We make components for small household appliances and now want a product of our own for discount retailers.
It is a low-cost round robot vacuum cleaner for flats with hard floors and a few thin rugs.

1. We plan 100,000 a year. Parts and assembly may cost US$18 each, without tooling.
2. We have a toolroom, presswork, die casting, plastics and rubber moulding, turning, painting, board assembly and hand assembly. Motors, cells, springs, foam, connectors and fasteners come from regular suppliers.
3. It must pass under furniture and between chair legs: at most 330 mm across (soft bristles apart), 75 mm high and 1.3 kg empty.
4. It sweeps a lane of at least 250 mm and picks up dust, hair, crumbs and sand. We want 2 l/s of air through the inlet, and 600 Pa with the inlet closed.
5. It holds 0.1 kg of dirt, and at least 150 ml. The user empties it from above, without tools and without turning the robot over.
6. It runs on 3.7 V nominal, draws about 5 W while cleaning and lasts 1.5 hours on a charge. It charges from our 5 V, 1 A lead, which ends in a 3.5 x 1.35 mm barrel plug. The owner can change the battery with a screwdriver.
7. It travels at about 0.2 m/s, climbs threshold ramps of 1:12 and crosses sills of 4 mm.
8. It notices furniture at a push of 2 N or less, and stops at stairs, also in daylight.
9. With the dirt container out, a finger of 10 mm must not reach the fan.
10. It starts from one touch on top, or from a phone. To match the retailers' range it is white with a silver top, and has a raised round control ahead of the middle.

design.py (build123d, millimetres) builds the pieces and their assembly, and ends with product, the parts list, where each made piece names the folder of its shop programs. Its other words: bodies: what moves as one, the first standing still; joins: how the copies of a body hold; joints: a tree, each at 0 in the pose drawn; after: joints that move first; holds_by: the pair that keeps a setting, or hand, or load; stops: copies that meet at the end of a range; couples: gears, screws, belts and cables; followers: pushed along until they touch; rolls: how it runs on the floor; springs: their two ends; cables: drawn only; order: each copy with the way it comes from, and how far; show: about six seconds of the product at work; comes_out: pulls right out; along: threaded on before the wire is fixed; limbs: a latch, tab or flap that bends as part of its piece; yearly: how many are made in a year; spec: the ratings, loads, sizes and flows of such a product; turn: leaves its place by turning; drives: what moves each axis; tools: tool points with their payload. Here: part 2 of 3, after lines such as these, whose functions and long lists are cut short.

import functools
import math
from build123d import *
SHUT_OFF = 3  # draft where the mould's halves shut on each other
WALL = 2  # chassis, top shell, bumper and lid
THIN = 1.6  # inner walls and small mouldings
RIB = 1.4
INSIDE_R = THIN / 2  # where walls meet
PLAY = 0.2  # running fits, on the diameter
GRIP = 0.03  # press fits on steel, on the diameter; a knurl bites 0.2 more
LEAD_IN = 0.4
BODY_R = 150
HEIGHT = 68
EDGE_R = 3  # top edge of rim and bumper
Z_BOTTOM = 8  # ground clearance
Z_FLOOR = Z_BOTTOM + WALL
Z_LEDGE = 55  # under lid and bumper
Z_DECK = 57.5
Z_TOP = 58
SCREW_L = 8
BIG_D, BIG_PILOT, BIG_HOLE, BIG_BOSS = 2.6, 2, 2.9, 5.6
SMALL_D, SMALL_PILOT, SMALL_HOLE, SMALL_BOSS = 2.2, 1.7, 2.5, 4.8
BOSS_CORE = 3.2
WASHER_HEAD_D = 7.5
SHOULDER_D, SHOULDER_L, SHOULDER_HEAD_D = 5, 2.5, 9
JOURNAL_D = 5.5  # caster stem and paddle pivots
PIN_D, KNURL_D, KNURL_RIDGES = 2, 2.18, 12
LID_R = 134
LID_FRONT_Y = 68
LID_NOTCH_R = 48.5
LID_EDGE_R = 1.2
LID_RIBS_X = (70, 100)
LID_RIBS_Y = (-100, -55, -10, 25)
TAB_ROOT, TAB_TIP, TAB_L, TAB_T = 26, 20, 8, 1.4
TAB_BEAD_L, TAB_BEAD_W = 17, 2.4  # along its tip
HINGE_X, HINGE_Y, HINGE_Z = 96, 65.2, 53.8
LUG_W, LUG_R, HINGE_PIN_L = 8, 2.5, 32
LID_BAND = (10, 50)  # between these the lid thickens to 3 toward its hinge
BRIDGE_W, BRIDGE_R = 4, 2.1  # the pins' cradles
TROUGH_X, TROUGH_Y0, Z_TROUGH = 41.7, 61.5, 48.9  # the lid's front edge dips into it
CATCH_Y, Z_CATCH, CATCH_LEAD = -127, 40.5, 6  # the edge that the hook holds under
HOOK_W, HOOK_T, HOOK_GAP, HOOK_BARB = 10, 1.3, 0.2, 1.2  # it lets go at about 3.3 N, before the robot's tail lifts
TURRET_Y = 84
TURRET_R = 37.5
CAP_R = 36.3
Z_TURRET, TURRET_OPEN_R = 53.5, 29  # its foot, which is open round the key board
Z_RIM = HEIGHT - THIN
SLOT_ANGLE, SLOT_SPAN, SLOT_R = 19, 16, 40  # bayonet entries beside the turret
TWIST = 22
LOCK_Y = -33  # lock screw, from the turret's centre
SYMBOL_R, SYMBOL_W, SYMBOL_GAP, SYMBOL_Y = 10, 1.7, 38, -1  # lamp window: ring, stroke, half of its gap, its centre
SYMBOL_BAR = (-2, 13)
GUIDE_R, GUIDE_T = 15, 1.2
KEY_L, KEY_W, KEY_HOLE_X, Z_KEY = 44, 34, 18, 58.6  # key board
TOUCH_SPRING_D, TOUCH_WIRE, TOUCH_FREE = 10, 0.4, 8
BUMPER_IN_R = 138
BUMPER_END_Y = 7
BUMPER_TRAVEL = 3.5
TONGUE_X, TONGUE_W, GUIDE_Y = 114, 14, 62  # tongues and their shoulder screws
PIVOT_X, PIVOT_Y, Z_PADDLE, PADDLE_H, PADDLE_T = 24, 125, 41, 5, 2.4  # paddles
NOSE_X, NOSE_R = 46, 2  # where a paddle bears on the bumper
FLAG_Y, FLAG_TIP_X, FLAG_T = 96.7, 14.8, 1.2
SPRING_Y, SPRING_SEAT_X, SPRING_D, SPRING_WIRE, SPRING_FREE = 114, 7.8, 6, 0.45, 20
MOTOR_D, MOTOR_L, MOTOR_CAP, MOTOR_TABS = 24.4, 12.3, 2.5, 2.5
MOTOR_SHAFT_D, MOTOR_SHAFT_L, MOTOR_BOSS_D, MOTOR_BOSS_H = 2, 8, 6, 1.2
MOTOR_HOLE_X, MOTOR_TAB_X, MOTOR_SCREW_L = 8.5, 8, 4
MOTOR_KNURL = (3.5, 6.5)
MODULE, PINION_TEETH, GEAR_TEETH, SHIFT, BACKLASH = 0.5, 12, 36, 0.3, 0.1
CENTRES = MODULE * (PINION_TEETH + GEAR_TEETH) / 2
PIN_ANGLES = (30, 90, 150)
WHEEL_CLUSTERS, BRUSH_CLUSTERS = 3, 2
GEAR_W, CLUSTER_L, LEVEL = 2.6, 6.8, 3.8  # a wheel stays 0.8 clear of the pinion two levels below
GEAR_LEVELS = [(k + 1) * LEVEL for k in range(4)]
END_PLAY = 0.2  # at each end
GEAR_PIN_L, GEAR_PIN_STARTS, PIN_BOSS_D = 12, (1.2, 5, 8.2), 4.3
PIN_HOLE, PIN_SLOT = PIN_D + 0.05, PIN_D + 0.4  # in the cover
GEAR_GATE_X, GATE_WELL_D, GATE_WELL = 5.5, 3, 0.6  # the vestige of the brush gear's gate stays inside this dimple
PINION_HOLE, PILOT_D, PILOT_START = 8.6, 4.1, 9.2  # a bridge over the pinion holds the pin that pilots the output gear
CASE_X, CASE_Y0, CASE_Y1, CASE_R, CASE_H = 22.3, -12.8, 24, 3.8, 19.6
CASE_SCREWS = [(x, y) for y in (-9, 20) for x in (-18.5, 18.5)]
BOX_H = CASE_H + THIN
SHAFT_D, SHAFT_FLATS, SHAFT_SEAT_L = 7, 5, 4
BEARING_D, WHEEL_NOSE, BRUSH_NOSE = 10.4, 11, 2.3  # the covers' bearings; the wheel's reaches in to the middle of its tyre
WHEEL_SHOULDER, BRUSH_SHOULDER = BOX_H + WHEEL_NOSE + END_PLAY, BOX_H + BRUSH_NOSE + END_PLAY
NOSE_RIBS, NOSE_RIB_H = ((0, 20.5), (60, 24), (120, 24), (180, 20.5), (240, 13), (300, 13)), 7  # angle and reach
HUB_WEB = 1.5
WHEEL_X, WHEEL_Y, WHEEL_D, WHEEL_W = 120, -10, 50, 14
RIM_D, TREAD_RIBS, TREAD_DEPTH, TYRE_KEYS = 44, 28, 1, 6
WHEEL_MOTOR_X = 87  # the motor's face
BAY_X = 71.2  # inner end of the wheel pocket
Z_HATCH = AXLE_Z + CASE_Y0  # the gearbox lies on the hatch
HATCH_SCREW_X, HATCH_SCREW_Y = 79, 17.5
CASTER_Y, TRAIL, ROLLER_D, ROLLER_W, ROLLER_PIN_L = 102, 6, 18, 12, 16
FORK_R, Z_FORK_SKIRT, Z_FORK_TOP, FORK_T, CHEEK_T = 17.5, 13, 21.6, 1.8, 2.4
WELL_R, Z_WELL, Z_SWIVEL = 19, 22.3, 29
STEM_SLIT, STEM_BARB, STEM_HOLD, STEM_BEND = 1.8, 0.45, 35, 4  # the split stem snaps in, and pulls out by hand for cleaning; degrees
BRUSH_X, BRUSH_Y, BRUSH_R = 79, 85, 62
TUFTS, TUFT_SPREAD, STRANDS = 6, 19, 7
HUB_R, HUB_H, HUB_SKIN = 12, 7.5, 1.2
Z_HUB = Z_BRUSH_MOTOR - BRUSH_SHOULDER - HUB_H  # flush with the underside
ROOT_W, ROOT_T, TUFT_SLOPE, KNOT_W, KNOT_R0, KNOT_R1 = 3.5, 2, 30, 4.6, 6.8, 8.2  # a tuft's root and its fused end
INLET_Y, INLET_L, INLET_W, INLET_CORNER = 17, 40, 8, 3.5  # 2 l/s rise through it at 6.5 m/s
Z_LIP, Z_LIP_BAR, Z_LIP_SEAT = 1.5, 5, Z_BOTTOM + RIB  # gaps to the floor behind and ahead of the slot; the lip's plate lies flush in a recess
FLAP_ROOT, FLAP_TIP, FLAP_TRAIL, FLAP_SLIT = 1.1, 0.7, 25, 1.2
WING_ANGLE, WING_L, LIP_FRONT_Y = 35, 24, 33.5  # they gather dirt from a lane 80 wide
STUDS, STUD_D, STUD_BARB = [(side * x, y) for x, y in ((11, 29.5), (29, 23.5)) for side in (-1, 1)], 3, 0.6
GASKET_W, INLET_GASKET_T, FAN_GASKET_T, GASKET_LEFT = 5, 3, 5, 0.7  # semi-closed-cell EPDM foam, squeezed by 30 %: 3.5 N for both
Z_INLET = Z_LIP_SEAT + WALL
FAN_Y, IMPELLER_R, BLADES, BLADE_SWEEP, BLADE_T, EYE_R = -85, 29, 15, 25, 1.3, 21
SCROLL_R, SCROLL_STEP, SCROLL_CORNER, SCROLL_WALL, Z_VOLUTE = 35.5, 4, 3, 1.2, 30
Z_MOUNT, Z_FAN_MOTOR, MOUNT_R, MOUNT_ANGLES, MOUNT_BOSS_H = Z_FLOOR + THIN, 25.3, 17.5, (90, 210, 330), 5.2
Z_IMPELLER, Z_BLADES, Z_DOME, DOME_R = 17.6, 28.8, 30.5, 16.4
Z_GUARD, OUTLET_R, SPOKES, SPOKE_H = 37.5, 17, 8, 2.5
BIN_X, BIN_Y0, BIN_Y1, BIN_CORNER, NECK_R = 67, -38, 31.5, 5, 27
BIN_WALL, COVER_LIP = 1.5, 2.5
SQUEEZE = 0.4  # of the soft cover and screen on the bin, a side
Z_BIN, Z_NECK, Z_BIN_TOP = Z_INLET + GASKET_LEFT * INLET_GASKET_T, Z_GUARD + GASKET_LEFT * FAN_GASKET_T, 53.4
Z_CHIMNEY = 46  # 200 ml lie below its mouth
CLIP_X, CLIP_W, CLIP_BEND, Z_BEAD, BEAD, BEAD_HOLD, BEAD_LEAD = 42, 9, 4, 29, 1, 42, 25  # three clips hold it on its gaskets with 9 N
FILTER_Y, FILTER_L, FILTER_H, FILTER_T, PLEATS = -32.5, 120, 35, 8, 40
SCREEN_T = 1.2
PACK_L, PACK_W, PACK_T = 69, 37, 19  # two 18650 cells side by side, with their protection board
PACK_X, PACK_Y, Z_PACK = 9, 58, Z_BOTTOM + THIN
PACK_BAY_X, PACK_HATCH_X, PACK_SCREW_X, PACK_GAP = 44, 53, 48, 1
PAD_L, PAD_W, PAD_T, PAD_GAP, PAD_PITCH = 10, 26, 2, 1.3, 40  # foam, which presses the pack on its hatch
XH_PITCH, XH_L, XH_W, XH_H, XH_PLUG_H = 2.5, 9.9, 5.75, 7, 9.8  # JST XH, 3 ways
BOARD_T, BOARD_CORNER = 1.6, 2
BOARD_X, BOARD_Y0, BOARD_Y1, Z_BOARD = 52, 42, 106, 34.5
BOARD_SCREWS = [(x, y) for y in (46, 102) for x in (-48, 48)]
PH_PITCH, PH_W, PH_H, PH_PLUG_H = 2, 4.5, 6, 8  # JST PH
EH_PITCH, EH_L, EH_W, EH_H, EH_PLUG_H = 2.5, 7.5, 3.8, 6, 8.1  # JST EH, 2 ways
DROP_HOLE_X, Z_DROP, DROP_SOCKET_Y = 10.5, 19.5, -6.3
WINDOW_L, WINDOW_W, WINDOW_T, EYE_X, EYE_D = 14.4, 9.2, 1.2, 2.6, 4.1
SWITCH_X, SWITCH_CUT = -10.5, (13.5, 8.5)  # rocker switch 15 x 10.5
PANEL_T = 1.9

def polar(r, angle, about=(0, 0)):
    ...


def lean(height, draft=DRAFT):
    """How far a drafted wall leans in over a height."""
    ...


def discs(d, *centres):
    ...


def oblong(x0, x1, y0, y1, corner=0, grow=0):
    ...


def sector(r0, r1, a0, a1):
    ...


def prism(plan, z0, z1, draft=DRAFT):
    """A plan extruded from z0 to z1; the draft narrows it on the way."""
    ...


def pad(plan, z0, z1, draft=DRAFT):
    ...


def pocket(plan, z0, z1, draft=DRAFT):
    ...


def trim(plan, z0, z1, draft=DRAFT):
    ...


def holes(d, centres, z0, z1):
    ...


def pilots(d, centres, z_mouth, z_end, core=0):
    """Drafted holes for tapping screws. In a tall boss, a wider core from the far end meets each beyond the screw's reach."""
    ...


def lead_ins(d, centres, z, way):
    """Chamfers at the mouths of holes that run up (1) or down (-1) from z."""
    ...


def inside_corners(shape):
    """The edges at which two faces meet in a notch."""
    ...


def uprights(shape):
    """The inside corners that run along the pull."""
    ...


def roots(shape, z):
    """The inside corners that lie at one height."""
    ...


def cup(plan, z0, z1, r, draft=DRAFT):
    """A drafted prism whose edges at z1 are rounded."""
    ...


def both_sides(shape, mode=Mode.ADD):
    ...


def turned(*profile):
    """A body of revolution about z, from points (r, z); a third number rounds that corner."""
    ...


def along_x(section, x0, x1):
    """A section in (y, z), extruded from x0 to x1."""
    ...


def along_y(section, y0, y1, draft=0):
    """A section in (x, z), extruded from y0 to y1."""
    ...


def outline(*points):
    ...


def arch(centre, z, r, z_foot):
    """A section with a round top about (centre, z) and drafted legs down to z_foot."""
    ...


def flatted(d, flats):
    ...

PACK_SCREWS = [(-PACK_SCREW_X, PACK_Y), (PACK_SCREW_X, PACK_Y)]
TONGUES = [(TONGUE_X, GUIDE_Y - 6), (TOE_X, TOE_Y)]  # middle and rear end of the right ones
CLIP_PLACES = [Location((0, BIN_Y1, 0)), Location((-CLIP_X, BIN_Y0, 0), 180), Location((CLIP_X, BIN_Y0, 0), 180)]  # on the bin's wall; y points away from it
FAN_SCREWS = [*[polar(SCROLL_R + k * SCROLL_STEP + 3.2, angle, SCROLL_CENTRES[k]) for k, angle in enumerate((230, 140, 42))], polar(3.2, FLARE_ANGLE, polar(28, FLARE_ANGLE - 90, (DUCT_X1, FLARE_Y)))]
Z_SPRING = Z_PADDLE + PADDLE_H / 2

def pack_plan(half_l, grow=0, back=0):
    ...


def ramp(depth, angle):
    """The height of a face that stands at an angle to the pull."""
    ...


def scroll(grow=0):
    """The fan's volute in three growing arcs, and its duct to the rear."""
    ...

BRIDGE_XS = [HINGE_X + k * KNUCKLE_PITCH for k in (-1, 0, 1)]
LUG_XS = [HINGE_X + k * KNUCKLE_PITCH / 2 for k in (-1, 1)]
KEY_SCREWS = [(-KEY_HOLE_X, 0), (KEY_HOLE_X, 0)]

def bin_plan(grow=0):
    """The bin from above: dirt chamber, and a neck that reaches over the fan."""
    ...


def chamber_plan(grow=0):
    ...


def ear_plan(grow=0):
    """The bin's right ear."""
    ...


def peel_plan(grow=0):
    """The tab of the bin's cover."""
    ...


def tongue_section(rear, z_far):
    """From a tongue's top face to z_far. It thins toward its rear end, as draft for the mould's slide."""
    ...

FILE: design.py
def tongue(x, rear):
    """It reaches under the chassis."""
    with BuildPart() as blade:
        add(along_x(tongue_section(rear, Z_BOTTOM), 0, BODY_R))
        trim(oblong(x - TONGUE_W / 2, x + TONGUE_W / 2, rear, 2 * BODY_R, 3), Z_BOTTOM, Z_TOP, 0)
        trim(discs(2 * BODY_R - WALL), Z_BOTTOM, Z_TOP, 0)
    return blade.part


def bumper_span():
    """All that lies ahead of the bumper's two drafted ends."""
    return prism(oblong(-2 * BODY_R, 2 * BODY_R, BUMPER_END_Y - lean(Z_TOP - Z_BOTTOM), 2 * BODY_R), Z_BOTTOM, Z_TOP + 1)


def bumper_inside_r(z):
    return BODY_R - WALL - lean(z - Z_BOTTOM)


@functools.cache
def make_bumper():
    under = Z_TOP - WALL
    with BuildPart() as bumper:
        add(turned((BODY_R, Z_BOTTOM), (BODY_R - lean(Z_TOP - Z_BOTTOM), Z_TOP, EDGE_R), (BUMPER_IN_R, Z_TOP, 0.8), (BUMPER_IN_R, under),
                   (bumper_inside_r(under), under - 0.25, EDGE_R - WALL), (bumper_inside_r(Z_BOTTOM), Z_BOTTOM)))
        add(bumper_span(), mode=Mode.INTERSECT)
        for x, rear in TONGUES:
            both_sides(tongue(x, rear))
        with BuildSketch(Plane.XY.offset(Z_BOTTOM)):
            with Locations(*[(side * TONGUE_X, GUIDE_Y + BUMPER_TRAVEL / 2) for side in (-1, 1)]):
                SlotCenterToCenter(BUMPER_TRAVEL - PLAY, SHOULDER_D + PLAY, rotation=90)
        extrude(amount=WALL, mode=Mode.SUBTRACT)
    return bumper.part


NOSE_Y = math.sqrt((bumper_inside_r(Z_SPRING) - NOSE_R) ** 2 - NOSE_X ** 2)


def make_paddle():
    """Pivot at the origin, drawn for the right side; turned over it is the left one."""
    nose, tail, half = (NOSE_X - PIVOT_X, NOSE_Y - PIVOT_Y), FLAG_Y - PIVOT_Y, PADDLE_H / 2
    with BuildSketch() as plan:
        Circle(JOURNAL_D / 2 + 1.9)
        for a, b in (((0, 0), (nose[0] - 2, 1)), ((nose[0] - 2, 1), nose), ((0, 0), (0, tail + 0.6))):
            SlotCenterPoint(((a[0] + b[0]) / 2, (a[1] + b[1]) / 2), b, PADDLE_T)
        add(discs(2 * NOSE_R, nose))
        add(oblong(FLAG_TIP_X - PIVOT_X, 0, tail - FLAG_T / 2, tail + FLAG_T / 2))
    with BuildPart() as paddle:
        pad(plan.sketch, -half, half, 0)
        with Locations(Location((-PADDLE_T / 2, SPRING_Y - PIVOT_Y, 0), (0, -90, 0))):  # peg for the spring
            Cone(2.2, 1.6, 2.5, align=(Align.CENTER, Align.CENTER, Align.MIN))
        holes(JOURNAL_D + PLAY, [(0, 0)], -half, half)
    return paddle.part


def coil(d, wire, length):
    with BuildPart() as spring:
        with BuildSketch():
            Circle(d / 2)
            Circle(d / 2 - wire, mode=Mode.SUBTRACT)
        extrude(amount=length)
    return spring.part


SPRING_L = PIVOT_X - PADDLE_T / 2 - SPRING_SEAT_X


def make_paddle_spring():
    return coil(SPRING_D, SPRING_WIRE, SPRING_L)


# ---- Lid
def lid_plan(inset=0):
    with BuildSketch() as plan:
        Circle(LID_R - inset)
        add(oblong(-BODY_R, BODY_R, LID_FRONT_Y - inset, BODY_R), mode=Mode.SUBTRACT)
        add(discs(2 * (LID_NOTCH_R + inset), (0, TURRET_Y)), mode=Mode.SUBTRACT)
        fillet([v for v in plan.vertices() if abs(v.Y - LID_FRONT_Y + inset) < 0.01], 1.5)
    return plan.sketch


def hinge_relief():
    """Under the lid's edge: it clears the right pin's cradles when the lid is open."""
    return prism(oblong(BRIDGE_XS[0] - BRIDGE_W, BRIDGE_XS[-1] + BRIDGE_W, HINGE_Y + 0.3, LID_FRONT_Y + 1), Z_TOP - WALL, Z_TOP - WALL + 0.6, 0)


HOOK_Y = CATCH_Y + HOOK_GAP  # the hook's rear face
Z_BARB = Z_CATCH - HOOK_BARB + HOOK_GAP


@functools.cache
def make_lid():
    under = Z_TOP - WALL
    with BuildSketch() as ribs:
        for x in LID_RIBS_X:
            for side in (-1, 1):
                add(oblong(side * x - 0.6, side * x + 0.6, -LID_R, LID_R))
        for y in LID_RIBS_Y:
            add(oblong(-LID_R, LID_R, y - 0.6, y + 0.6))
        Circle(LID_R - 1, mode=Mode.INTERSECT)
        add(sector(LID_R - RIB, LID_R, 153, 267))  # skirt
        add(sector(LID_R - RIB, LID_R, 273, 387))
        add(oblong(-BODY_R, BODY_R, TROUGH_Y0 - 3, BODY_R), mode=Mode.SUBTRACT)
    with BuildSketch() as tab:
        root, tip = -LID_R + 0.8, -LID_R - TAB_L
        Polygon((-TAB_ROOT / 2, root + 1), (-TAB_ROOT / 2, root), (-TAB_TIP / 2, tip), (TAB_TIP / 2, tip), (TAB_ROOT / 2, root), (TAB_ROOT / 2, root + 1), align=None)
        fillet(tab.vertices().group_by(Axis.Y)[0], 2.5)
    with BuildPart() as bead:
        with BuildSketch(Plane.XY.offset(under + TAB_T)):
            with Locations((0, tip + 0.5 + TAB_BEAD_W / 2)):
                SlotOverall(TAB_BEAD_L, TAB_BEAD_W)
        extrude(amount=WALL - TAB_T)
        fillet(bead.faces().sort_by(Axis.Z)[-1].edges(), 0.5)
    with BuildPart() as hook:
        tip = Z_BARB - 2.6
        add(along_x(outline((HOOK_Y, under + 1), (HOOK_Y, Z_CATCH + HOOK_GAP), (HOOK_Y - HOOK_BARB, Z_BARB), (HOOK_Y + 0.2, tip),
                            (HOOK_Y + HOOK_T - lean(under - tip), tip), (HOOK_Y + HOOK_T, under + 1)), -HOOK_W, HOOK_W))
        trim(oblong(-HOOK_W / 2, HOOK_W / 2, -BODY_R, 0), under + 1, tip - 1)
    with BuildPart() as band:
        add(along_x(outline((LID_BAND[0], under), (LID_BAND[1], Z_LEDGE), (HINGE_Y - LUG_R, Z_LEDGE), (HINGE_Y - LUG_R, under)), -BODY_R, BODY_R))
        trim(lid_plan(), Z_LEDGE, under, 0)
    with BuildPart() as lugs:
        add(along_x(arch(HINGE_Y, -HINGE_Z, LUG_R, -under - 1), 0, BODY_R).mirror(Plane.XY))
        trim(Sketch([oblong(x - LUG_W / 2, x + LUG_W / 2, 0, BODY_R).face() for x in LUG_XS]), under + 1, Z_TROUGH)
        add(along_x(discs(PIN_D - GRIP, (HINGE_Y, HINGE_Z)), 0, BODY_R), mode=Mode.SUBTRACT)
        with Locations(Location((LUG_XS[1] + LUG_W / 2, HINGE_Y, HINGE_Z), (0, -90, 0))):
            lead_ins(PIN_D, [(0, 0)], 0, 1)
    with BuildPart() as lid:
        pad(lid_plan(), under, Z_TOP, 0)
        fillet(lid.faces().sort_by(Axis.Z)[-1].edges(), LID_EDGE_R)
        pad(ribs.sketch, Z_LEDGE, under, 0)
        pad(tab.sketch, under, under + TAB_T, 0)
        both_sides(hinge_relief(), Mode.SUBTRACT)
        add([bead.part, band.part])
        both_sides(lugs.part)
        add(hook.part)
    return lid.part


# ---- Turret, about its own axis
Z_GUIDE = Z_RIM - GUIDE_T


def make_turret():
    floor, bore = Z_TURRET + THIN, TURRET_R - WALL
    with BuildPart() as turret:
        add(turned((TURRET_OPEN_R, Z_TURRET), (TURRET_R - 0.4, Z_TURRET), (TURRET_R, Z_TURRET + 0.4), (TURRET_R - lean(Z_RIM - Z_TURRET), Z_RIM, 0.7), (bore, Z_RIM), (bore - 0.15, floor, 1), (TURRET_OPEN_R, floor)))
        with PolarLocations(0, 2, SLOT_ANGLE + TWIST):  # bayonet lugs
            pad(sector(TURRET_R - 1, SLOT_R - 0.3, -SLOT_SPAN / 2 + 0.6, SLOT_SPAN / 2 - 0.6), Z_TURRET, Z_DECK - WALL - 0.05, 0)
        pad(discs(BIG_BOSS, (0, LOCK_Y)), floor, Z_TURRET + SCREW_L)
        pad(oblong(-RIB / 2, RIB / 2, bore - 2.5, bore + 0.5), floor, Z_RIM - 0.2)  # clocks the cap
        pilots(BIG_PILOT, [(0, LOCK_Y)], Z_TURRET, Z_TURRET + SCREW_L)
    return turret.part


def symbol(grow=0):
    """The window through which the status lamp shines."""
    with BuildSketch() as plan:
        with Locations((0, SYMBOL_Y)):
            SlotArc(Edge.make_circle(SYMBOL_R, start_angle=90 + SYMBOL_GAP, end_angle=450 - SYMBOL_GAP), SYMBOL_W + 2 * grow)
        SlotCenterPoint((0, sum(SYMBOL_BAR) / 2), (0, SYMBOL_BAR[1] - SYMBOL_W / 2), SYMBOL_W + 2 * grow)
    return plan.sketch


def make_turret_cap():
    spigot, foot = TURRET_R - WALL - 0.1, Z_RIM - 2
    with BuildPart() as cap:
        add(turned((0, HEIGHT), (CAP_R, HEIGHT, 1), (CAP_R, Z_RIM), (spigot, Z_RIM), (spigot, foot + 0.3), (spigot - 0.3, foot), (spigot - 1.3, foot), (spigot - 1.3, Z_RIM), (0, Z_RIM)))
        pocket(oblong(-RIB / 2 - 0.1, RIB / 2 + 0.1, spigot - 3, CAP_R), foot, Z_RIM, 0)
        pocket(symbol(0.05), Z_RIM, HEIGHT, 0)
    return cap.part


def make_light_guide():
    with BuildPart() as guide:
        pad(discs(2 * GUIDE_R), Z_GUIDE, Z_RIM, 0)
        pad(symbol(), Z_RIM, HEIGHT, 0)
    return guide.part


TOUCH_SPRING_L = Z_GUIDE - Z_KEY - BOARD_T


def make_touch_spring():
    return coil(TOUCH_SPRING_D, TOUCH_WIRE, TOUCH_SPRING_L)  # the start key's electrode


# ---- Gearbox, greased: the motor's face is z = 0; one case, pinion and cluster serve wheels and brushes
GEAR_PINS = [polar(CENTRES, angle) for angle in PIN_ANGLES]
MOTOR_SCREWS = [(-MOTOR_HOLE_X, 0), (MOTOR_HOLE_X, 0)]


@functools.cache
def teeth(count, shift):
    """A spur gear of 20 degrees pressure angle, with a tooth on +x."""
    pressure, pitch_r = math.radians(20), MODULE * count / 2
    base, tip, root = pitch_r * math.cos(pressure), pitch_r + MODULE * (1 + shift), pitch_r - MODULE * (1.35 - shift)
    thickness = MODULE * (math.pi / 2 + 2 * shift * math.tan(pressure)) - BACKLASH / 2

    def half_angle(r):
        roll = math.acos(min(base / r, 1))
        return math.degrees(thickness / 2 / pitch_r + math.tan(pressure) - pressure - math.tan(roll) + roll)

    radii, step = (root, (max(root, base) + tip) / 2, tip), 360 / count
    with BuildSketch() as plan:
        with BuildLine():
            for k in range(count):
                rising, falling = ([polar(r, k * step + way * half_angle(r)) for r in radii] for way in (-1, 1))
                ThreePointArc(*rising)
                Line(rising[2], falling[2])
                ThreePointArc(*falling[::-1])
                Line(falling[0], polar(root, (k + 1) * step - half_angle(root)))
        make_face()
    return plan.sketch


def case_plan(grow=0):
    return oblong(-CASE_X, CASE_X, CASE_Y0, CASE_Y1, CASE_R, grow)


Z_BRIDGE = MOTOR_SHAFT_L + 2 * END_PLAY  # its underside
Z_PILOT = GEAR_LEVELS[3] - END_PLAY  # the output gear rests here until the cover is on


def make_gear_case():
    """The motor goes in from outside with its pinion on, centred by four lugs round its can."""
    deck = GEAR_LEVELS[2] - END_PLAY
    with BuildSketch() as bridge:
        Circle(PILOT_D / 2 + 0.25)
        add(oblong(-3.4, 3.4, -PINION_HOLE / 2 - THIN, -PINION_HOLE / 2))
        make_hull()
    with BuildPart() as case:
        add(cup(case_plan(), CASE_H, 0, INSIDE_R))
        pocket(case_plan(-BIN_WALL), CASE_H, THIN)
        pad(discs(BIG_BOSS + 0.4, *CASE_SCREWS), THIN, CASE_H)
        fillet(uprights(case.part), INSIDE_R + 0.2)
        fillet(roots(case.part, THIN), INSIDE_R)
        pad(bridge.sketch, THIN, deck)
        pad(oblong(-RIB / 2, RIB / 2, CASE_Y0 + 1, -PINION_HOLE / 2 - 1), THIN, deck)
        pad(discs(PILOT_D), deck, Z_PILOT)
        pocket(discs(PINION_HOLE), 0, Z_BRIDGE, SHUT_OFF)
        for pin, level in zip(GEAR_PINS, GEAR_LEVELS):
            pad(discs(PIN_BOSS_D, pin), THIN, level - END_PLAY)
        for pin, level, start in zip([*GEAR_PINS, (0, 0)], GEAR_LEVELS, [*GEAR_PIN_STARTS, PILOT_START]):
            holes(PIN_D - GRIP, [pin], start, level)
            lead_ins(PIN_D - 0.2, [pin], level - END_PLAY, -1)
        with PolarLocations(0, 4, 45):
            pad(sector(MOTOR_D / 2 + 0.03, MOTOR_D / 2 + RIB, -18, 18), INSIDE_R, -3)
        pilots(SMALL_PILOT, CASE_SCREWS, CASE_H, 0, BOSS_CORE)
        holes(PIN_D + PLAY, MOTOR_SCREWS, 0, THIN)
    return case.part


def shaft_r(z, shoulder):
    return SHAFT_D / 2 + lean(shoulder - z)


def pin_seat(pin, last):
    """The pin of the last cluster, which bears most, has a round hole. The others have slots that point at it, and take up unlike shrinkage."""
    with BuildSketch() as plan:
        with Locations(pin):
            if pin == last:
                Circle(PIN_HOLE / 2)
            else:
                SlotOverall(PIN_SLOT, PIN_HOLE, rotation=math.degrees(math.atan2(last[1] - pin[1], last[0] - pin[0])))
    return plan.sketch


def gearbox_cover(shoulder, clusters, ribs=()):
    """The output shaft finds its bore first; then four tapered lips turn the cover square, before the pins reach their holes."""
    tip, inner, lip = shoulder - END_PLAY, CASE_H - 1, BIN_WALL + 0.1
    bore = lambda z: shaft_r(z, shoulder) + PLAY / 2
    with BuildPart() as cover:
        pad(case_plan(), CASE_H, BOX_H, 0)
        for x in (-CASE_X + lip, CASE_X - lip - RIB):
            pad(oblong(x, x + RIB, -4, 15), CASE_H, CASE_H - 3, 5)
        for y in (CASE_Y0 + lip, CASE_Y1 - lip - RIB):
            pad(oblong(-12, 12, y, y + RIB), CASE_H, CASE_H - 3, 5)
        add(turned((0, inner), (BEARING_D / 2, inner), (BEARING_D / 2, BOX_H + THIN), (BEARING_D / 2 - 0.1, tip - 0.4), (BEARING_D / 2 - 0.5, tip), (0, tip)))
        for angle, reach in ribs:
            rib = along_y(outline((SHAFT_D / 2 + 1, BOX_H), (reach, BOX_H), (reach - 0.1, BOX_H + 1), (SHAFT_D / 2 + 1, BOX_H + NOSE_RIB_H)), -RIB, RIB)
            add((rib & prism(oblong(0, BODY_R, -RIB / 2, RIB / 2), BOX_H, tip)).rotate(Axis.Z, angle))
        add(turned((0, inner), (bore(inner) + 0.3, inner), (bore(inner + LEAD_IN), inner + LEAD_IN), (bore(tip), tip), (0, tip)), mode=Mode.SUBTRACT)
        for pin, level, start in zip(GEAR_PINS, GEAR_LEVELS, GEAR_PIN_STARTS):
            pad(discs(PIN_BOSS_D, pin), CASE_H, level + CLUSTER_L + END_PLAY)
            pocket(pin_seat(pin, GEAR_PINS[clusters - 1]), level, start + GEAR_PIN_L + END_PLAY, 0)
            lead_ins(PIN_D, [pin], level + CLUSTER_L + END_PLAY, 1)
        holes(SMALL_HOLE, CASE_SCREWS, CASE_H, BOX_H)
    return cover.part


def make_gear_cover():
    """Of a wheel drive: ribs lead the robot's weight from the long bearing to the case's rim."""
    return gearbox_cover(WHEEL_SHOULDER, WHEEL_CLUSTERS, NOSE_RIBS)


def make_brush_cover():
    return gearbox_cover(BRUSH_SHOULDER, BRUSH_CLUSTERS)


PINION_L = GEAR_W + 0.8


def make_pinion():
    with BuildPart() as pinion:
        pad(teeth(PINION_TEETH, SHIFT), 0, PINION_L, 0)
        holes(MOTOR_SHAFT_D - GRIP, [(0, 0)], 0, PINION_L)
        lead_ins(MOTOR_SHAFT_D - 0.2, [(0, 0)], 0, 1)
    return pinion.part


def make_cluster_gear():
    with BuildPart() as gear:
        pad(teeth(GEAR_TEETH, -SHIFT), 0, GEAR_W, 0)
        pad(teeth(PINION_TEETH, SHIFT), GEAR_W, CLUSTER_L, 0)
        pocket(discs(14) - discs(7.6), 0, 1, 0)  # cored to an even web
        holes(PIN_D + PLAY, [(0, 0)], 0, CLUSTER_L)
        lead_ins(PIN_D + PLAY, [(0, 0)], 0, 1)
    return gear.part


PILOT_END = PILOT_START + GEAR_PIN_L + END_PLAY  # of the output gear's bore, whose step keeps the pin in


def bore_end(shoulder):
    """Where an output gear's core meets the hole for its screw."""
    return max(PILOT_END, shoulder + SHAFT_SEAT_L - SCREW_L)


def output_gear(level, shoulder):
    """The last wheel, wider than the others, with its shaft, which runs on the case's pilot pin and in the cover. Two flats carry the torque; the screw only keeps the hub on."""
    collar, face, end, mouth = CASE_H - 1 - END_PLAY, level + CLUSTER_L - LEVEL, shoulder + SHAFT_SEAT_L, GEAR_LEVELS[3]
    with BuildPart() as gear:
        pad(teeth(GEAR_TEETH, -SHIFT), level, face, 0)
        pad(discs(SHAFT_D + 2), face, collar)
        pad(discs(2 * shaft_r(collar, shoulder)), collar, shoulder)
        pad(flatted(SHAFT_D - 0.15, SHAFT_FLATS), shoulder, end)
        chamfer(gear.faces().sort_by(Axis.Z)[-1].edges(), 0.3)
        if level < mouth:  # a gear that lies lower also runs on the pin's boss, and passes close over the bridge
            pocket(discs(PILOT_D + PLAY), level, mouth)
            pocket(discs(GATE_WELL_D, (GEAR_GATE_X, 0)), level, level + GATE_WELL)
        holes(PIN_D + PLAY, [(0, 0)], mouth, PILOT_END)
        pocket(discs(PIN_D - 0.5), mouth, bore_end(shoulder))
        lead_ins(PIN_D + PLAY, [(0, 0)], mouth, 1)
        holes(BIG_PILOT, [(0, 0)], bore_end(shoulder), end)
    return gear.part


def make_wheel_gear():
    return output_gear(GEAR_LEVELS[3], WHEEL_SHOULDER)


def make_brush_gear():
    return output_gear(GEAR_LEVELS[2], BRUSH_SHOULDER)


def shaft_socket():
    return flatted(SHAFT_D, SHAFT_FLATS + 0.1)


# ---- Wheel, on the gearbox's axis and heights
WHEEL_Z0 = WHEEL_X - WHEEL_W / 2 - WHEEL_MOTOR_X
WHEEL_Z1 = WHEEL_Z0 + WHEEL_W
TYRE_KEY_D, TYRE_STRETCH = 2, 0.5
WHEEL_SHAFT_END = WHEEL_SHOULDER + SHAFT_SEAT_L


def tyre_keys():
    return discs(TYRE_KEY_D, *[polar(RIM_D / 2 - 0.3, 360 * (k + 0.25) / TYRE_KEYS) for k in range(TYRE_KEYS)])


def make_wheel():
    rim, face, bowl = RIM_D / 2, WHEEL_Z1 - THIN, WASHER_HEAD_D / 2 + 0.4
    with BuildPart() as wheel:
        add(turned((0, WHEEL_SHOULDER), (bowl + 1.2, WHEEL_SHOULDER), (bowl + 1.4, face), (rim - THIN - 0.15, face), (rim - THIN, WHEEL_Z0), (rim - 0.5, WHEEL_Z0), (rim - 0.15, WHEEL_Z0 + 0.8),
                   (rim, WHEEL_Z1, 0.5), (bowl + 0.1, WHEEL_Z1, 0.5), (bowl, WHEEL_SHAFT_END + HUB_WEB), (0, WHEEL_SHAFT_END + HUB_WEB)))
        with PolarLocations(0, TYRE_KEYS, 180 / TYRE_KEYS):
            pad(oblong(bowl + 0.6, rim - 1, -RIB / 2, RIB / 2), face, WHEEL_SHOULDER + 2)
        fillet(uprights(wheel.part), INSIDE_R + 0.2)
        fillet(roots(wheel.part, face), INSIDE_R)
        pad(tyre_keys(), WHEEL_Z1 - 1, WHEEL_Z0 + 1)
        pocket(shaft_socket(), WHEEL_SHOULDER, WHEEL_SHAFT_END)
        holes(BIG_HOLE, [(0, 0)], WHEEL_SHAFT_END, WHEEL_Z1)
    return wheel.part


def make_tyre():
    with BuildSketch() as tread:
        Circle(WHEEL_D / 2)
        with PolarLocations(WHEEL_D / 2, TREAD_RIBS, 180 / TREAD_RIBS):
            RectangleRounded(2 * TREAD_DEPTH, 1.8, 0.4, mode=Mode.SUBTRACT)
    shoulder, out = WHEEL_D / 2 - 0.7, WHEEL_D / 2 + 1
    with BuildPart() as tyre:
        pad(tread.sketch, WHEEL_Z0, WHEEL_Z1, 0)
        add(turned((RIM_D / 2 - TYRE_STRETCH, WHEEL_Z0), (shoulder, WHEEL_Z0), (out, WHEEL_Z0 + 2), (out, WHEEL_Z1 - 2), (shoulder, WHEEL_Z1), (RIM_D / 2 - TYRE_STRETCH - 0.15, WHEEL_Z1)), mode=Mode.INTERSECT)  # stretched onto the rim
        pocket(tyre_keys(), WHEEL_Z1 - 1, WHEEL_Z0, 0)  # closed at the outer end, so that the tyre can't creep toward the chassis
    return tyre.part


HATCH_L = WHEEL_MOTOR_X + BOX_H - BAY_X
HATCH_HOLES = [(HATCH_SCREW_X - BAY_X, way * HATCH_SCREW_Y) for way in (-1, 1)]


def make_wheel_hatch():
    """Its inner edge lies at x = 0, the axle above y = 0."""
    plan = lambda grow: oblong(0, HATCH_L, -CASE_X, CASE_X, 2, grow + 0.3)
    with BuildPart() as hatch:
        pad(plan(0), Z_BOTTOM, Z_HATCH)
        pocket(plan(-RIB), Z_HATCH, Z_BOTTOM + THIN, 0)
        for x in (HATCH_L - BOX_H + 2, HATCH_L - 6):  # the gearbox lies on these
            pad(oblong(x, x + 1.2, -CASE_X, CASE_X), Z_BOTTOM + THIN, Z_HATCH, 0)
        pad(discs(BIG_BOSS + 2 * RIB, *HATCH_HOLES), Z_BOTTOM + THIN, Z_HATCH, 0)
        holes(BIG_BOSS, HATCH_HOLES, Z_BOTTOM, Z_HATCH - THIN)
        holes(BIG_HOLE, HATCH_HOLES, Z_BOTTOM, Z_HATCH)
    return hatch.part


# ---- Caster, about its greased swivel
Z_STEM_ROOT, Z_STEM_BARB, Z_STEM_TOP = Z_WELL + 0.3, Z_SWIVEL + 0.1, Z_SWIVEL + 3
STEM_BARB_W = 3


def make_caster_fork():
    under, inner = Z_FORK_TOP - FORK_T, ROLLER_W / 2 + PLAY
    with BuildSketch() as cheek:
        with Locations((-TRAIL, ROLLER_D / 2)):
            Circle(3.5)
        add(oblong(-TRAIL - 5.5, 7, under, under + 0.5))
        make_hull()
    with BuildPart() as cheeks:
        add(along_x(cheek.sketch, 0, FORK_R))
        trim(oblong(inner - 0.1, inner + CHEEK_T, -FORK_R, FORK_R), Z_FORK_TOP, 0)
        add(along_x(discs(PIN_D - GRIP, (-TRAIL, ROLLER_D / 2)), 0, FORK_R), mode=Mode.SUBTRACT)
    r, crest = JOURNAL_D / 2, Z_STEM_BARB + ramp(STEM_BARB, STEM_HOLD)
    with BuildPart() as barbs:
        add(turned((0, Z_STEM_BARB - 0.3), (r - 0.2, Z_STEM_BARB - 0.3), (r + STEM_BARB, crest), (r + STEM_BARB, crest + 0.3), (r - 0.5, Z_STEM_TOP), (0, Z_STEM_TOP)))
        trim(oblong(-STEM_BARB_W / 2, STEM_BARB_W / 2, -FORK_R, FORK_R), Z_WELL, Z_STEM_TOP, 0)
    with BuildPart() as fork:
        add(turned((0, under), (FORK_R - THIN - 0.1, under, 0.8), (FORK_R - THIN, Z_FORK_SKIRT), (FORK_R, Z_FORK_SKIRT), (FORK_R - 0.1, Z_FORK_TOP, 2), (4.5, Z_FORK_TOP), (4.5, Z_WELL),
                   (r + 0.07, Z_WELL), (r, Z_STEM_BARB), (r - 0.7, Z_STEM_TOP), (0, Z_STEM_TOP)))
        add(barbs.part)
        pocket(oblong(-FORK_R, FORK_R, -STEM_SLIT / 2, STEM_SLIT / 2), Z_STEM_TOP, Z_STEM_ROOT)
        both_sides(cheeks.part)
    return fork.part


ROLLER_WEB = 1.8


def make_caster_roller():
    r, half, bore = ROLLER_D / 2, ROLLER_W / 2, (PIN_D + PLAY) / 2
    with BuildPart() as roller:
        with BuildSketch(Plane.XZ):
            with BuildLine():
                ThreePointArc((r - 1.2, -half + 0.3), (r, 0), (r - 1.2, half - 0.3))
                side = [(r - 1.2, half - 0.3), (r - 2.6, half - 0.3), (r - 2.8, ROLLER_WEB / 2), (bore + 1.7, ROLLER_WEB / 2), (bore + 1.5, half), (bore, half)]
                Polyline(*side, *[(x, -z) for x, z in side[::-1]])
            make_face()
        revolve(axis=Axis.Z)
    return roller.part


# ---- Side brush; the hub's underside is z = 0
Z_HUB_SEAT = HUB_H - SHAFT_SEAT_L - HUB_WEB  # under the screw's head
HUB_CORES = [polar(HUB_R - 2.8, 360 * (k + 0.5) / TUFTS) for k in range(TUFTS)]


def root_z(r):
    """The middle of a tuft's root, which slopes down to the hub's rim."""
    return HUB_SKIN + ROOT_T / 2 + (HUB_R - r) * math.tan(math.radians(TUFT_SLOPE))


TUFT_LINE = [  # radius, middle and thickness of a tuft, from where it leaves the hub to its tip on the floor
    (HUB_R + 1, root_z(HUB_R + 1), ROOT_T), (22, -2.8, 1.3), (32, -5.4, 1), (45, -7, 0.8), (BRUSH_R + 1, 0.5 - Z_HUB, 0.8)]

@functools.cache
def make_bristle_tuft():
    """Nylon filaments that fan out; their fused end can't pull out of the hub."""
    neck, fan, step = HUB_R + 1, 31, TUFT_SPREAD / STRANDS
    with BuildSketch() as plan:
        add(oblong(KNOT_R0, KNOT_R1, -KNOT_W / 2, KNOT_W / 2))
        add(oblong(KNOT_R0, neck, -ROOT_W / 2, ROOT_W / 2))
        add(outline((neck, -ROOT_W / 2), polar(fan, -TUFT_SPREAD / 2 + 0.2), polar(fan, TUFT_SPREAD / 2 - 0.2), (neck, ROOT_W / 2)))
        for k in range(STRANDS):
            middle = (k - (STRANDS - 1) / 2) * step
            add(outline(*[polar(r, middle + way * 0.41 * step) for r, way in ((fan - 1, -1), (BRUSH_R, -1), (BRUSH_R, 1), (fan - 1, 1))]))
    below, above = ([(r, z + way * t / 2) for r, z, t in [(0, root_z(0), ROOT_T), *TUFT_LINE]] for way in (-1, 1))
    with BuildPart() as tuft:
        pad(plan.sketch, -Z_HUB, HUB_H, 0)
        add(along_y(outline(*below, *above[::-1]), -BRUSH_R, BRUSH_R), mode=Mode.INTERSECT)
    return tuft.part


def make_brush_hub():
    """It is moulded over the roots of its six tufts."""
    rim = 2 * HUB_SKIN + ROOT_T
    with BuildPart() as hub:
        add(turned((0, Z_HUB_SEAT), (HUB_R - 4, Z_HUB_SEAT), (HUB_R - 1.5, 0), (HUB_R, 0, 0.8), (HUB_R, rim), (HUB_R - ramp(HUB_H - rim, TUFT_SLOPE), HUB_H), (0, HUB_H)))
        pocket(shaft_socket(), HUB_H, HUB_H - SHAFT_SEAT_L)
        holes(BIG_HOLE, [(0, 0)], 0, HUB_H)
        pocket(discs(3, *HUB_CORES), 0, rim)
        with PolarLocations(0, TUFTS):
            add(make_bristle_tuft(), mode=Mode.SUBTRACT)
    return hub.part


# ---- Air path
def inlet_plan(grow=0):
    return oblong(-INLET_L / 2, INLET_L / 2, INLET_Y - INLET_W / 2, INLET_Y + INLET_W / 2, INLET_CORNER, grow)


BLADE_Y, WING_X = INLET_Y - INLET_W / 2 - 0.5, INLET_L / 2 + 1  # the front of the blade's root, and where a wing turns off it
FLAPS = [  # the root's place, from, to and the gap to the floor: blade, both wings, front bar
    (Location((0, BLADE_Y, 0)), FLAP_SLIT / 2 - WING_X, WING_X - FLAP_SLIT / 2, Z_LIP),
    *[(Location((side * WING_X, BLADE_Y, 0), side * WING_ANGLE), *sorted((side * FLAP_SLIT / 2, side * WING_L)), Z_LIP) for side in (-1, 1)],
    (Location((0, INLET_Y + INLET_W / 2 + FLAP_ROOT, 0)), INLET_CORNER - INLET_L / 2, INLET_L / 2 - INLET_CORNER, Z_LIP_BAR)]


def lip_plan(grow=0):
    """The lip's plate ends at the back of the flaps' roots."""
    back = FLAP_ROOT + grow
    knee = (WING_X + back * math.tan(math.radians(WING_ANGLE / 2)), BLADE_Y - back)
    end = polar(WING_L + 0.5 + grow, WING_ANGLE, knee)
    right = [knee, end, (end[0], LIP_FRONT_Y + grow)]
    return outline(*right, *[(-x, y) for x, y in right[::-1]])


def make_inlet_lip():
    """Soft flaps round the slot keep the air close to the floor. They trail and are slit apart, so that each folds back at a rug's edge. Four studs button the plate to the chassis."""
    r = STUD_D / 2
    with BuildPart() as lip:
        pad(lip_plan(), Z_BOTTOM, Z_LIP_SEAT, 0)
        pocket(inlet_plan(), Z_BOTTOM, Z_LIP_SEAT, 0)
        for place, x0, x1, gap in FLAPS:
            tip = -lean(Z_BOTTOM - gap, FLAP_TRAIL)
            flap = along_x(outline((0, Z_BOTTOM), (-FLAP_ROOT, Z_BOTTOM), (tip - FLAP_TIP, gap), (tip, gap)), x0, x1)
            add((flap & prism(oblong(x0, x1, -10, 10), Z_BOTTOM, 0, SHUT_OFF)).moved(place))
        with Locations(*STUDS):
            add(turned((0, Z_LIP_SEAT), (r, Z_LIP_SEAT), (r, Z_INLET), (r + STUD_BARB, Z_INLET), (r + STUD_BARB, Z_INLET + 0.4), (r - 0.5, Z_BIN - 0.4), (0, Z_BIN - 0.4)))
    return lip.part


def make_inlet_gasket():
    with BuildPart() as gasket:
        with BuildSketch():
            add(inlet_plan(GASKET_W))
            add(inlet_plan(), mode=Mode.SUBTRACT)
        extrude(amount=INLET_GASKET_T)
    return gasket.part


def make_fan_gasket():
    with BuildPart() as gasket:
        with BuildSketch():
            Circle(OUTLET_R + GASKET_W)
            Circle(OUTLET_R, mode=Mode.SUBTRACT)
        extrude(amount=FAN_GASKET_T)
    return gasket.part


def make_fan_mount():
    """A hat over the fan motor, which is screwed to its crown; three feet are screwed to the chassis from below."""
    bore, top, foot = MOTOR_D / 2 + 0.15, Z_FAN_MOTOR + THIN, Z_MOUNT + MOUNT_BOSS_H
    feet = [polar(MOUNT_R, angle) for angle in MOUNT_ANGLES]
    with BuildPart() as mount:
        add(turned((0, Z_FAN_MOTOR), (bore, Z_FAN_MOTOR, 0.5), (bore + 0.15, Z_MOUNT), (bore + 0.17 + RIB, Z_MOUNT), (bore + RIB, top, 1.5), (0, top)))
        pad(discs(SMALL_BOSS, *feet), Z_MOUNT, foot)
        with PolarLocations(0, len(feet), MOUNT_ANGLES[0]):
            pad(oblong(bore + 0.6, MOUNT_R, -RIB, RIB), Z_MOUNT, foot)
        pilots(SMALL_PILOT, feet, Z_MOUNT, foot)
        holes(MOTOR_BOSS_D + 0.1, [(0, 0)], Z_FAN_MOTOR, top)
        holes(PIN_D + PLAY, [(y, x) for x, y in MOTOR_SCREWS], Z_FAN_MOTOR, top)
    return mount.part


def make_impeller():
    """A dome over the motor, a back plate and blades that curve backward; it turns clockwise from above, and gives 300 Pa at 2.3 l/s and 340 Pa at 2 l/s,
    which slot, filter, ducts and grille use up (50, 220, 30 and 40 Pa)."""
    t, bore = BLADE_T, (MOTOR_SHAFT_D - GRIP) / 2
    hub_foot, hub_top = Z_FAN_MOTOR + THIN + 0.8, Z_FAN_MOTOR + MOTOR_SHAFT_L - 0.3
    blade = Edge.make_three_point_arc(polar(EYE_R - 1, 0), polar((EYE_R + IMPELLER_R) / 2 - 1.4, BLADE_SWEEP / 2), polar(IMPELLER_R - 0.9, BLADE_SWEEP))
    with BuildSketch() as blades:
        with PolarLocations(0, BLADES):
            SlotArc(blade, t)
    with BuildPart() as impeller:
        add(turned((bore, hub_foot), (bore + 1.6, hub_foot), (bore + 1.8, Z_DOME - t), (DOME_R - t - 0.15, Z_DOME - t, 1.7), (DOME_R - t, Z_IMPELLER), (IMPELLER_R, Z_IMPELLER),
                   (IMPELLER_R, Z_IMPELLER + t), (DOME_R, Z_IMPELLER + t, 1.5), (DOME_R - 0.15, Z_DOME, 3), (bore + 1.8, Z_DOME, 1), (bore + 1.6, hub_top), (bore, hub_top)))
        pad(blades.sketch, Z_IMPELLER + t, Z_BLADES)
    return impeller.part


def make_fan_cover():
    top, centre = Z_VOLUTE + THIN, (0, FAN_Y)
    with BuildSketch() as plan:
        add(scroll(THIN))
        add(discs(BIG_BOSS + 1.4, *FAN_SCREWS))
        Circle(BODY_R - WALL - PLAY, mode=Mode.INTERSECT)
    with BuildSketch() as guard:  # keeps fingers out
        Circle(4)
        with PolarLocations(0, SPOKES):
            add(oblong(0, EYE_R + 0.5, -THIN / 2, THIN / 2))
    with BuildPart() as cover:
        pad(plan.sketch, Z_VOLUTE, top, 0)
        with Locations(centre):
            pad(discs(2 * (EYE_R + THIN)), top, Z_GUARD)
            pocket(discs(2 * EYE_R), Z_VOLUTE, Z_GUARD - BIN_WALL)
            fillet(inside_corners(cover.part), INSIDE_R)
            pocket(discs(2 * OUTLET_R), Z_GUARD - BIN_WALL, Z_GUARD, 0)
            pad(guard.sketch, Z_GUARD - SPOKE_H, Z_GUARD, 0)
        holes(BIG_HOLE, FAN_SCREWS, Z_VOLUTE, top)
    return cover.part


def bin_hull(inset):
    """The bin's outside, less inset: deep in front, shallow over the fan."""
    with BuildPart() as hull:
        add(cup(bin_plan(-inset), Z_BIN_TOP, Z_NECK + inset, INSIDE_R + BIN_WALL - inset))
        add(cup(chamber_plan(-inset), Z_BIN_TOP, Z_BIN + inset, INSIDE_R + BIN_WALL - inset))
        fillet(roots(hull.part, Z_NECK + inset), INSIDE_R + inset)
    return hull.part


def chimney(grow=0):
    """Dirt comes up through this, faster as it narrows, and can't fall back."""
    return prism(inlet_plan(grow), Z_BIN, Z_CHIMNEY)


SCREEN_Y = FILTER_Y + FILTER_T + SCREEN_T  # the screen's front
Z_FILTER = (Z_BIN + BIN_WALL + Z_BIN_TOP) / 2
Z_EAR = Z_BIN_TOP - COVER_LIP - INSIDE_R - 0.1  # their top


def make_bin():
    floor, root = Z_BIN + BIN_WALL, BEAD + 0.8
    bead = outline((BEAD - root, Z_BEAD + ramp(root, BEAD_HOLD)), (BEAD, Z_BEAD), (BEAD, Z_BEAD - 0.3), (BEAD - root, Z_BEAD - 0.3 - ramp(root, BEAD_LEAD)))
    with BuildPart() as box:
        add(bin_hull(0))
        add(bin_hull(BIN_WALL), mode=Mode.SUBTRACT)
        add(chimney(RIB))
        fillet(roots(box.part, floor), INSIDE_R)
        add(chimney(), mode=Mode.SUBTRACT)
        groove = FILTER_Y + SCREEN_T + 0.05  # the screen's flange slides in between these ribs; its tray passes only the front pair, so it fits one way round
        both_sides(prism(oblong(FILTER_L / 2 + SCREEN_T + 0.4, BIN_X - 1, groove, groove + 1.8), floor, Z_BIN_TOP - 3))
        both_sides(prism(oblong(FILTER_L / 2 - 3, BIN_X - 1, FILTER_Y - 1.85, FILTER_Y - 0.05), floor, Z_BIN_TOP - 0.5))
        fillet(uprights(box.part).group_by(Axis.Y)[-1], INSIDE_R)
        both_sides(prism(ear_plan(), Z_EAR, Z_EAR - BIN_WALL, SHUT_OFF))
        for z in (Z_EAR - BIN_WALL, Z_EAR):
            fillet(roots(box.part, z), INSIDE_R)
        with Locations(*CLIP_PLACES):
            add(along_x(bead, -CLIP_W / 2 - 1, CLIP_W / 2 + 1))
        holes(2 * OUTLET_R, [(0, FAN_Y)], Z_NECK, Z_NECK + BIN_WALL)
    return box.part


def make_bin_cover():
    with BuildPart() as cover:
        pad(bin_plan(THIN - SQUEEZE), Z_BIN_TOP - COVER_LIP, Z_BIN_TOP + BIN_WALL)
        pad(peel_plan(), Z_BIN_TOP - COVER_LIP, Z_BIN_TOP - COVER_LIP + BIN_WALL, 0)
        pocket(bin_plan(-SQUEEZE), Z_BIN_TOP - COVER_LIP, Z_BIN_TOP, 0)  # stretched over the bin's rim, which it seals
    return cover.part


def make_screen():
    """A soft slotted tray that grips the filter; its flange seals on the bin's floor, walls and cover. Its front is z = 0."""
    half_l, half_h, back = FILTER_L / 2 - 0.25, FILTER_H / 2 - 0.25, SCREEN_T + FILTER_T
    across, up = BIN_X - BIN_WALL + SQUEEZE, Z_BIN_TOP - Z_FILTER + SQUEEZE
    with BuildSketch() as flange:
        add(outline((-across, up), (lean(2 * up) - across, -up), (across - lean(2 * up), -up), (across, up)))
        fillet(flange.vertices().group_by(Axis.Y)[0], INSIDE_R + SQUEEZE)
    with BuildPart() as screen:
        pad(oblong(-half_l, half_l, -half_h, half_h, 0.3, SCREEN_T), back, 0)
        pad(flange.sketch, back - SCREEN_T, back, 0)
        pocket(oblong(-half_l, half_l, -half_h, half_h, 0.3), back, SCREEN_T)
        with BuildSketch():
            with GridLocations(4, 16.6, 29, 2):
                Rectangle(2.4, 14.8)
        extrude(amount=SCREEN_T, mode=Mode.SUBTRACT)
    return screen.part


def make_filter():
    """Pleated paper in a card frame; its front is z = 0."""
    half_l, half_h, paper = FILTER_L / 2 - 1, FILTER_H / 2 - 1, 0.5
    fold = [(-half_l + half_l * k / PLEATS, 0.3 if k % 2 else FILTER_T - 0.3 - 2 * paper) for k in range(2 * PLEATS + 1)]
    with BuildPart() as pack:
        pad(oblong(-half_l, half_l, -half_h, half_h, grow=1), 0, FILTER_T, 0)
        pocket(oblong(-half_l, half_l, -half_h, half_h), 0, FILTER_T, 0)
        add(along_y(outline(*fold, *[(x, z + 2 * paper) for x, z in fold[::-1]]), -half_h, half_h))
    return pack.part


# ---- Electrics
def make_battery_hatch():
    """A tray whose rim runs beside the round edges of the battery."""
    with BuildPart() as hatch:
        pad(pack_plan(PACK_HATCH_X), Z_BOTTOM, Z_HATCH)
        pocket(pack_plan(PACK_HATCH_X, -RIB), Z_HATCH, Z_PACK, 0)
        pad(discs(BIG_BOSS + 2 * RIB, *PACK_SCREWS), Z_PACK, Z_HATCH, 0)
        holes(BIG_BOSS, PACK_SCREWS, Z_BOTTOM, Z_HATCH - THIN)
        holes(BIG_HOLE, PACK_SCREWS, Z_BOTTOM, Z_HATCH)
    return hatch.part


def make_cell_pad():
    with BuildPart() as foam:
        pad(oblong(-PAD_L / 2, PAD_L / 2, -PAD_W / 2, PAD_W / 2, 1), 0, PAD_T, 0)
    return foam.part


def window_plan(grow=0):
    return oblong(-WINDOW_L / 2, WINDOW_L / 2, -WINDOW_W / 2, WINDOW_W / 2, 2, grow)


DROP_SCREWS = [(-DROP_HOLE_X, 0), (DROP_HOLE_X, 0)]
Z_PANE = Z_BOTTOM + 0.3 + WINDOW_T  # its inner face


def make_sensor_window():
    """A clear cup round a drop sensor, with two ears under its board."""
    with BuildPart() as window:
        pad(window_plan(), Z_DROP, Z_PANE - WINDOW_T)
        pad(oblong(-DROP_HOLE_X - 3, DROP_HOLE_X + 3, -WINDOW_W / 2 + 0.5, WINDOW_W / 2 - 0.5, 2), Z_DROP - WINDOW_T, Z_DROP, 0)
        pocket(window_plan(-WINDOW_T), Z_DROP, Z_PANE)
        holes(SMALL_HOLE, DROP_SCREWS, Z_FLOOR, Z_DROP)
    return window.part


def make_sensor_hood():
    """Two black tubes down to the pane, so that only light from the floor reaches the receiver."""
    with BuildPart() as hood:
        pad(window_plan(-WINDOW_T - PLAY / 2), Z_DROP - PLAY / 2, Z_PANE)
        pocket(discs(EYE_D, (-EYE_X, 0), (EYE_X, 0)), Z_DROP, Z_PANE)
    return hood.part


def bare_board(extent, screws, hole):
    with BuildPart() as board:
        pad(oblong(*extent, BOARD_CORNER), 0, BOARD_T, 0)
        holes(hole, screws, 0, BOARD_T)
    return board.part


MAIN_EXTENT = (-BOARD_X, BOARD_X, BOARD_Y0, BOARD_Y1)
KEY_EXTENT = (-KEY_L / 2, KEY_L / 2, -KEY_W / 2, KEY_W / 2)
DROP_EXTENT = (-DROP_HOLE_X - 3.5, DROP_HOLE_X + 3.5, -10, 4.5)


def make_main_board():
    return bare_board(MAIN_EXTENT, BOARD_SCREWS, BIG_HOLE)


def make_key_board():
    return bare_board(KEY_EXTENT, KEY_SCREWS, SMALL_HOLE)


def make_sensor_board():
    return bare_board(DROP_EXTENT, DROP_SCREWS, SMALL_HOLE)


# ---- Bought parts
def make_motor():
    """Size 300: its front is z = 0, the shaft points to +z."""
    with BuildPart() as motor:
        add(turned((0, MOTOR_BOSS_H), (MOTOR_BOSS_D / 2, MOTOR_BOSS_H), (MOTOR_BOSS_D / 2, 0), (MOTOR_D / 2, 0, 0.9), (MOTOR_D / 2, MOTOR_CAP - MOTOR_L), (MOTOR_D / 2 - 0.5, MOTOR_CAP - MOTOR_L),
                   (MOTOR_D / 2 - 0.5, -MOTOR_L), (MOTOR_BOSS_D / 2, -MOTOR_L), (MOTOR_BOSS_D / 2, -MOTOR_L - MOTOR_TABS / 2), (0, -MOTOR_L - MOTOR_TABS / 2)))
        with Locations((-MOTOR_TAB_X, 0), (MOTOR_TAB_X, 0)):
            pad(oblong(-0.2, 0.2, -1.2, 1.2), -MOTOR_L, -MOTOR_L - MOTOR_TABS, 0)
        holes(MOTOR_SHAFT_D + 0.04, [(0, 0)], -MOTOR_BOSS_H - 1, MOTOR_BOSS_H)
        holes(2, MOTOR_SCREWS, -3, 0)
    return motor.part


def make_pin(length, knurl=None, start=0):
    """knurl: from where to where straight ridges bite into the moulding."""
    r = PIN_D / 2
    with BuildPart() as pin:
        add(turned((0, start), (r - 0.2, start), (r, start + 0.2), (r, length - 0.2), (r - 0.2, length), (0, length)))
        if knurl:
            with PolarLocations(0, KNURL_RIDGES):
                pad(outline((r - 0.1, -0.2), (KNURL_D / 2, 0), (r - 0.1, 0.2)), *knurl, 0)
    return pin.part


def make_motor_shaft():
    return make_pin(MOTOR_SHAFT_L, MOTOR_KNURL, -MOTOR_BOSS_H - 0.9)


def make_screw(d, length, head_d, head_h, washer_d=0, shoulder=0, pointed=True):
    """A pan head with a cross recess; a washer or a shoulder may be part of it. It bears on z = 0."""
    tip = [(0, -length), (0.1 * d, -length), (d / 2, 0.8 * d - length)] if pointed else [(0, -length), (d / 2, -length)]
    neck = [(SHOULDER_D / 2, 0), (SHOULDER_D / 2, shoulder)] if shoulder else []
    washer = [(washer_d / 2, shoulder), (washer_d / 2, shoulder + 0.6), (head_d / 2, shoulder + 0.6)] if washer_d else [(head_d / 2, 0)]
    top = shoulder + head_h
    with BuildPart() as screw:
        add(turned(*tip, (d / 2, 0), *neck, *washer, (head_d / 2, top, 0.4 * head_h), (0, top)))
        with PolarLocations(0, 2, 0, 180):
            pocket(oblong(-0.27 * head_d, 0.27 * head_d, -0.3, 0.3), top - 0.6 * head_h, top, 0)
    return screw.part


def make_battery():
    """In its shrink sleeve; it lies on z = 0, and its lead leaves the end toward -x."""
    with BuildPart() as pack:
        with BuildSketch(Plane.YZ):
            with Locations((0, PACK_T / 2)):
                SlotOverall(PACK_W, PACK_T)
        extrude(amount=PACK_L / 2, both=True)
        fillet(pack.faces().filter_by(Axis.X).edges(), 1)
    return pack.part


def xh_plan(grow=0):
    return oblong(-XH_L / 2, XH_L / 2, -XH_W / 2, XH_W / 2, grow=grow)


def make_battery_socket():
    """JST XH header, upright, with the two slots that key its plug."""
    with BuildPart() as socket:
        pad(xh_plan(), 0, XH_H, 0)
        pocket(xh_plan(-0.8), 2, XH_H, 0)
        with Locations((-XH_PITCH, 0), (XH_PITCH, 0)):
            pocket(oblong(-0.6, 0.6, 0, XH_W), 3, XH_H, 0)
    return socket.part


def make_battery_plug():
    with BuildPart() as plug:
        pad(xh_plan(-0.79), 2, XH_H, 0)
        pad(xh_plan(-0.1), XH_H, XH_PLUG_H, 0)
        with Locations((-XH_PITCH, 0), (XH_PITCH, 0)):
            pad(oblong(-0.5, 0.5, 0, XH_W / 2), 3.5, XH_H, 0)
    return plug.part


def socket_plan(ways, grow=0):
    half = (ways + 1) * PH_PITCH / 2 - 0.05
    return oblong(-half, half, -PH_W / 2, PH_W / 2, grow=grow)


def make_socket(ways):
    """JST PH header, upright, with the slot that keys its plug."""
    with BuildPart() as socket:
        pad(socket_plan(ways), 0, PH_H, 0)
        pocket(socket_plan(ways, -0.5), 1.2, PH_H, 0)
        pocket(oblong(-0.8, 0.8, 0, PH_W), 2, PH_H, 0)
    return socket.part


def make_plug(ways):
    with BuildPart() as plug:
        pad(socket_plan(ways, -0.49), 1.2, PH_H, 0)
        pad(socket_plan(ways, -0.1), PH_H, PH_PLUG_H, 0)
        pad(oblong(-0.7, 0.7, 0, PH_W / 2), 2.5, PH_H, 0)
    return plug.part


def eh_plan(grow=0):
    return oblong(-EH_L / 2, EH_L / 2, -EH_W / 2, EH_W / 2, grow=grow)


def make_wheel_socket():
    """JST EH header, upright; its front is open between two cheeks, which key its plug."""
    with BuildPart() as socket:
        pad(eh_plan(), 0, EH_H, 0)
        pocket(eh_plan(-0.5), 1.6, EH_H, 0)
        pocket(oblong(1 - EH_L / 2, EH_L / 2 - 1, -EH_W, 0), 1.6, EH_H, 0)
    return socket.part


def make_wheel_plug():
    with BuildPart() as plug:
        pad(eh_plan(-0.49), 1.6, EH_H, 0)
        pad(eh_plan(-0.1), EH_H, EH_PLUG_H, 0)
        pad(oblong(1.1 - EH_L / 2, EH_L / 2 - 1.1, 0.1 - EH_W / 2, 0), 1.6, EH_H, 0)
    return plug.part


def make_bumper_gate():
    """Slotted infrared interrupter ITR9608; the flag passes along x."""
    with BuildPart() as gate:
        pad(oblong(-3.2, 3.2, -6.7, 6.7), 0, 11, 0)
        pocket(oblong(-4, 4, -2.5, 2.5), 3, 11, 0)
    return gate.part


def make_eye():
    """Lens package T-1, 3 mm, standing on its flange."""
    return turned((0, 0), (1.9, 0), (1.9, 1), (1.5, 1), (1.5, 5.2, 1.4), (0, 5.2))


ROCKER_Z, ROCKER_TILT, SWITCH_DEPTH, SWITCH_TABS = 0.75, 11, 10.5, (0, 5)


def make_switch_housing():
    """The rim seats on z = 0, the rocker faces +z."""
    half_l, half_w = SWITCH_CUT[0] / 2, SWITCH_CUT[1] / 2
    with BuildPart() as housing:
        pad(oblong(-7.5, 7.5, -5.25, 5.25, 1), 0, 1.5, 0)
        chamfer(housing.faces().sort_by(Axis.Z)[-1].edges(), 0.5)
        pad(oblong(-half_l, half_l, -half_w, half_w, grow=-0.15), -SWITCH_DEPTH, 0, 0)
        both_sides(along_y(outline((half_l - 0.2, -PANEL_T + 0.1), (half_l + 0.45, -PANEL_T - 0.2), (half_l - 0.2, -7)), -1.9, 1.9))  # snap wedges
        pocket(oblong(-5.6, 5.6, -3.4, 3.4), -4, 2, 0)
        add(along_y(discs(1.3, (0, ROCKER_Z)), -3.85, 3.85), mode=Mode.SUBTRACT)
        for x in SWITCH_TABS:
            pad(oblong(x - 0.4, x + 0.4, -1.4, 1.4), -SWITCH_DEPTH - 6, -SWITCH_DEPTH, 0)
    return housing.part


def make_switch_rocker():
    """About its pivot, level."""
    r, top = 5.45, 1.05
    with BuildSketch() as section:
        Circle(r)
        add(outline((0, top), (r, top + lean(r, ROCKER_TILT)), (r, -2), (-r, -2), (-r, top + lean(r, ROCKER_TILT))), mode=Mode.INTERSECT)
    with BuildPart() as rocker:
        add(along_y(section.sketch, -3.25, 3.25))
        add(along_y(discs(1.2), -3.8, 3.8))
    return rocker.part


JACK_L, JACK_TAG_Y, JACK_NUT_H = 12, 2.6, 2
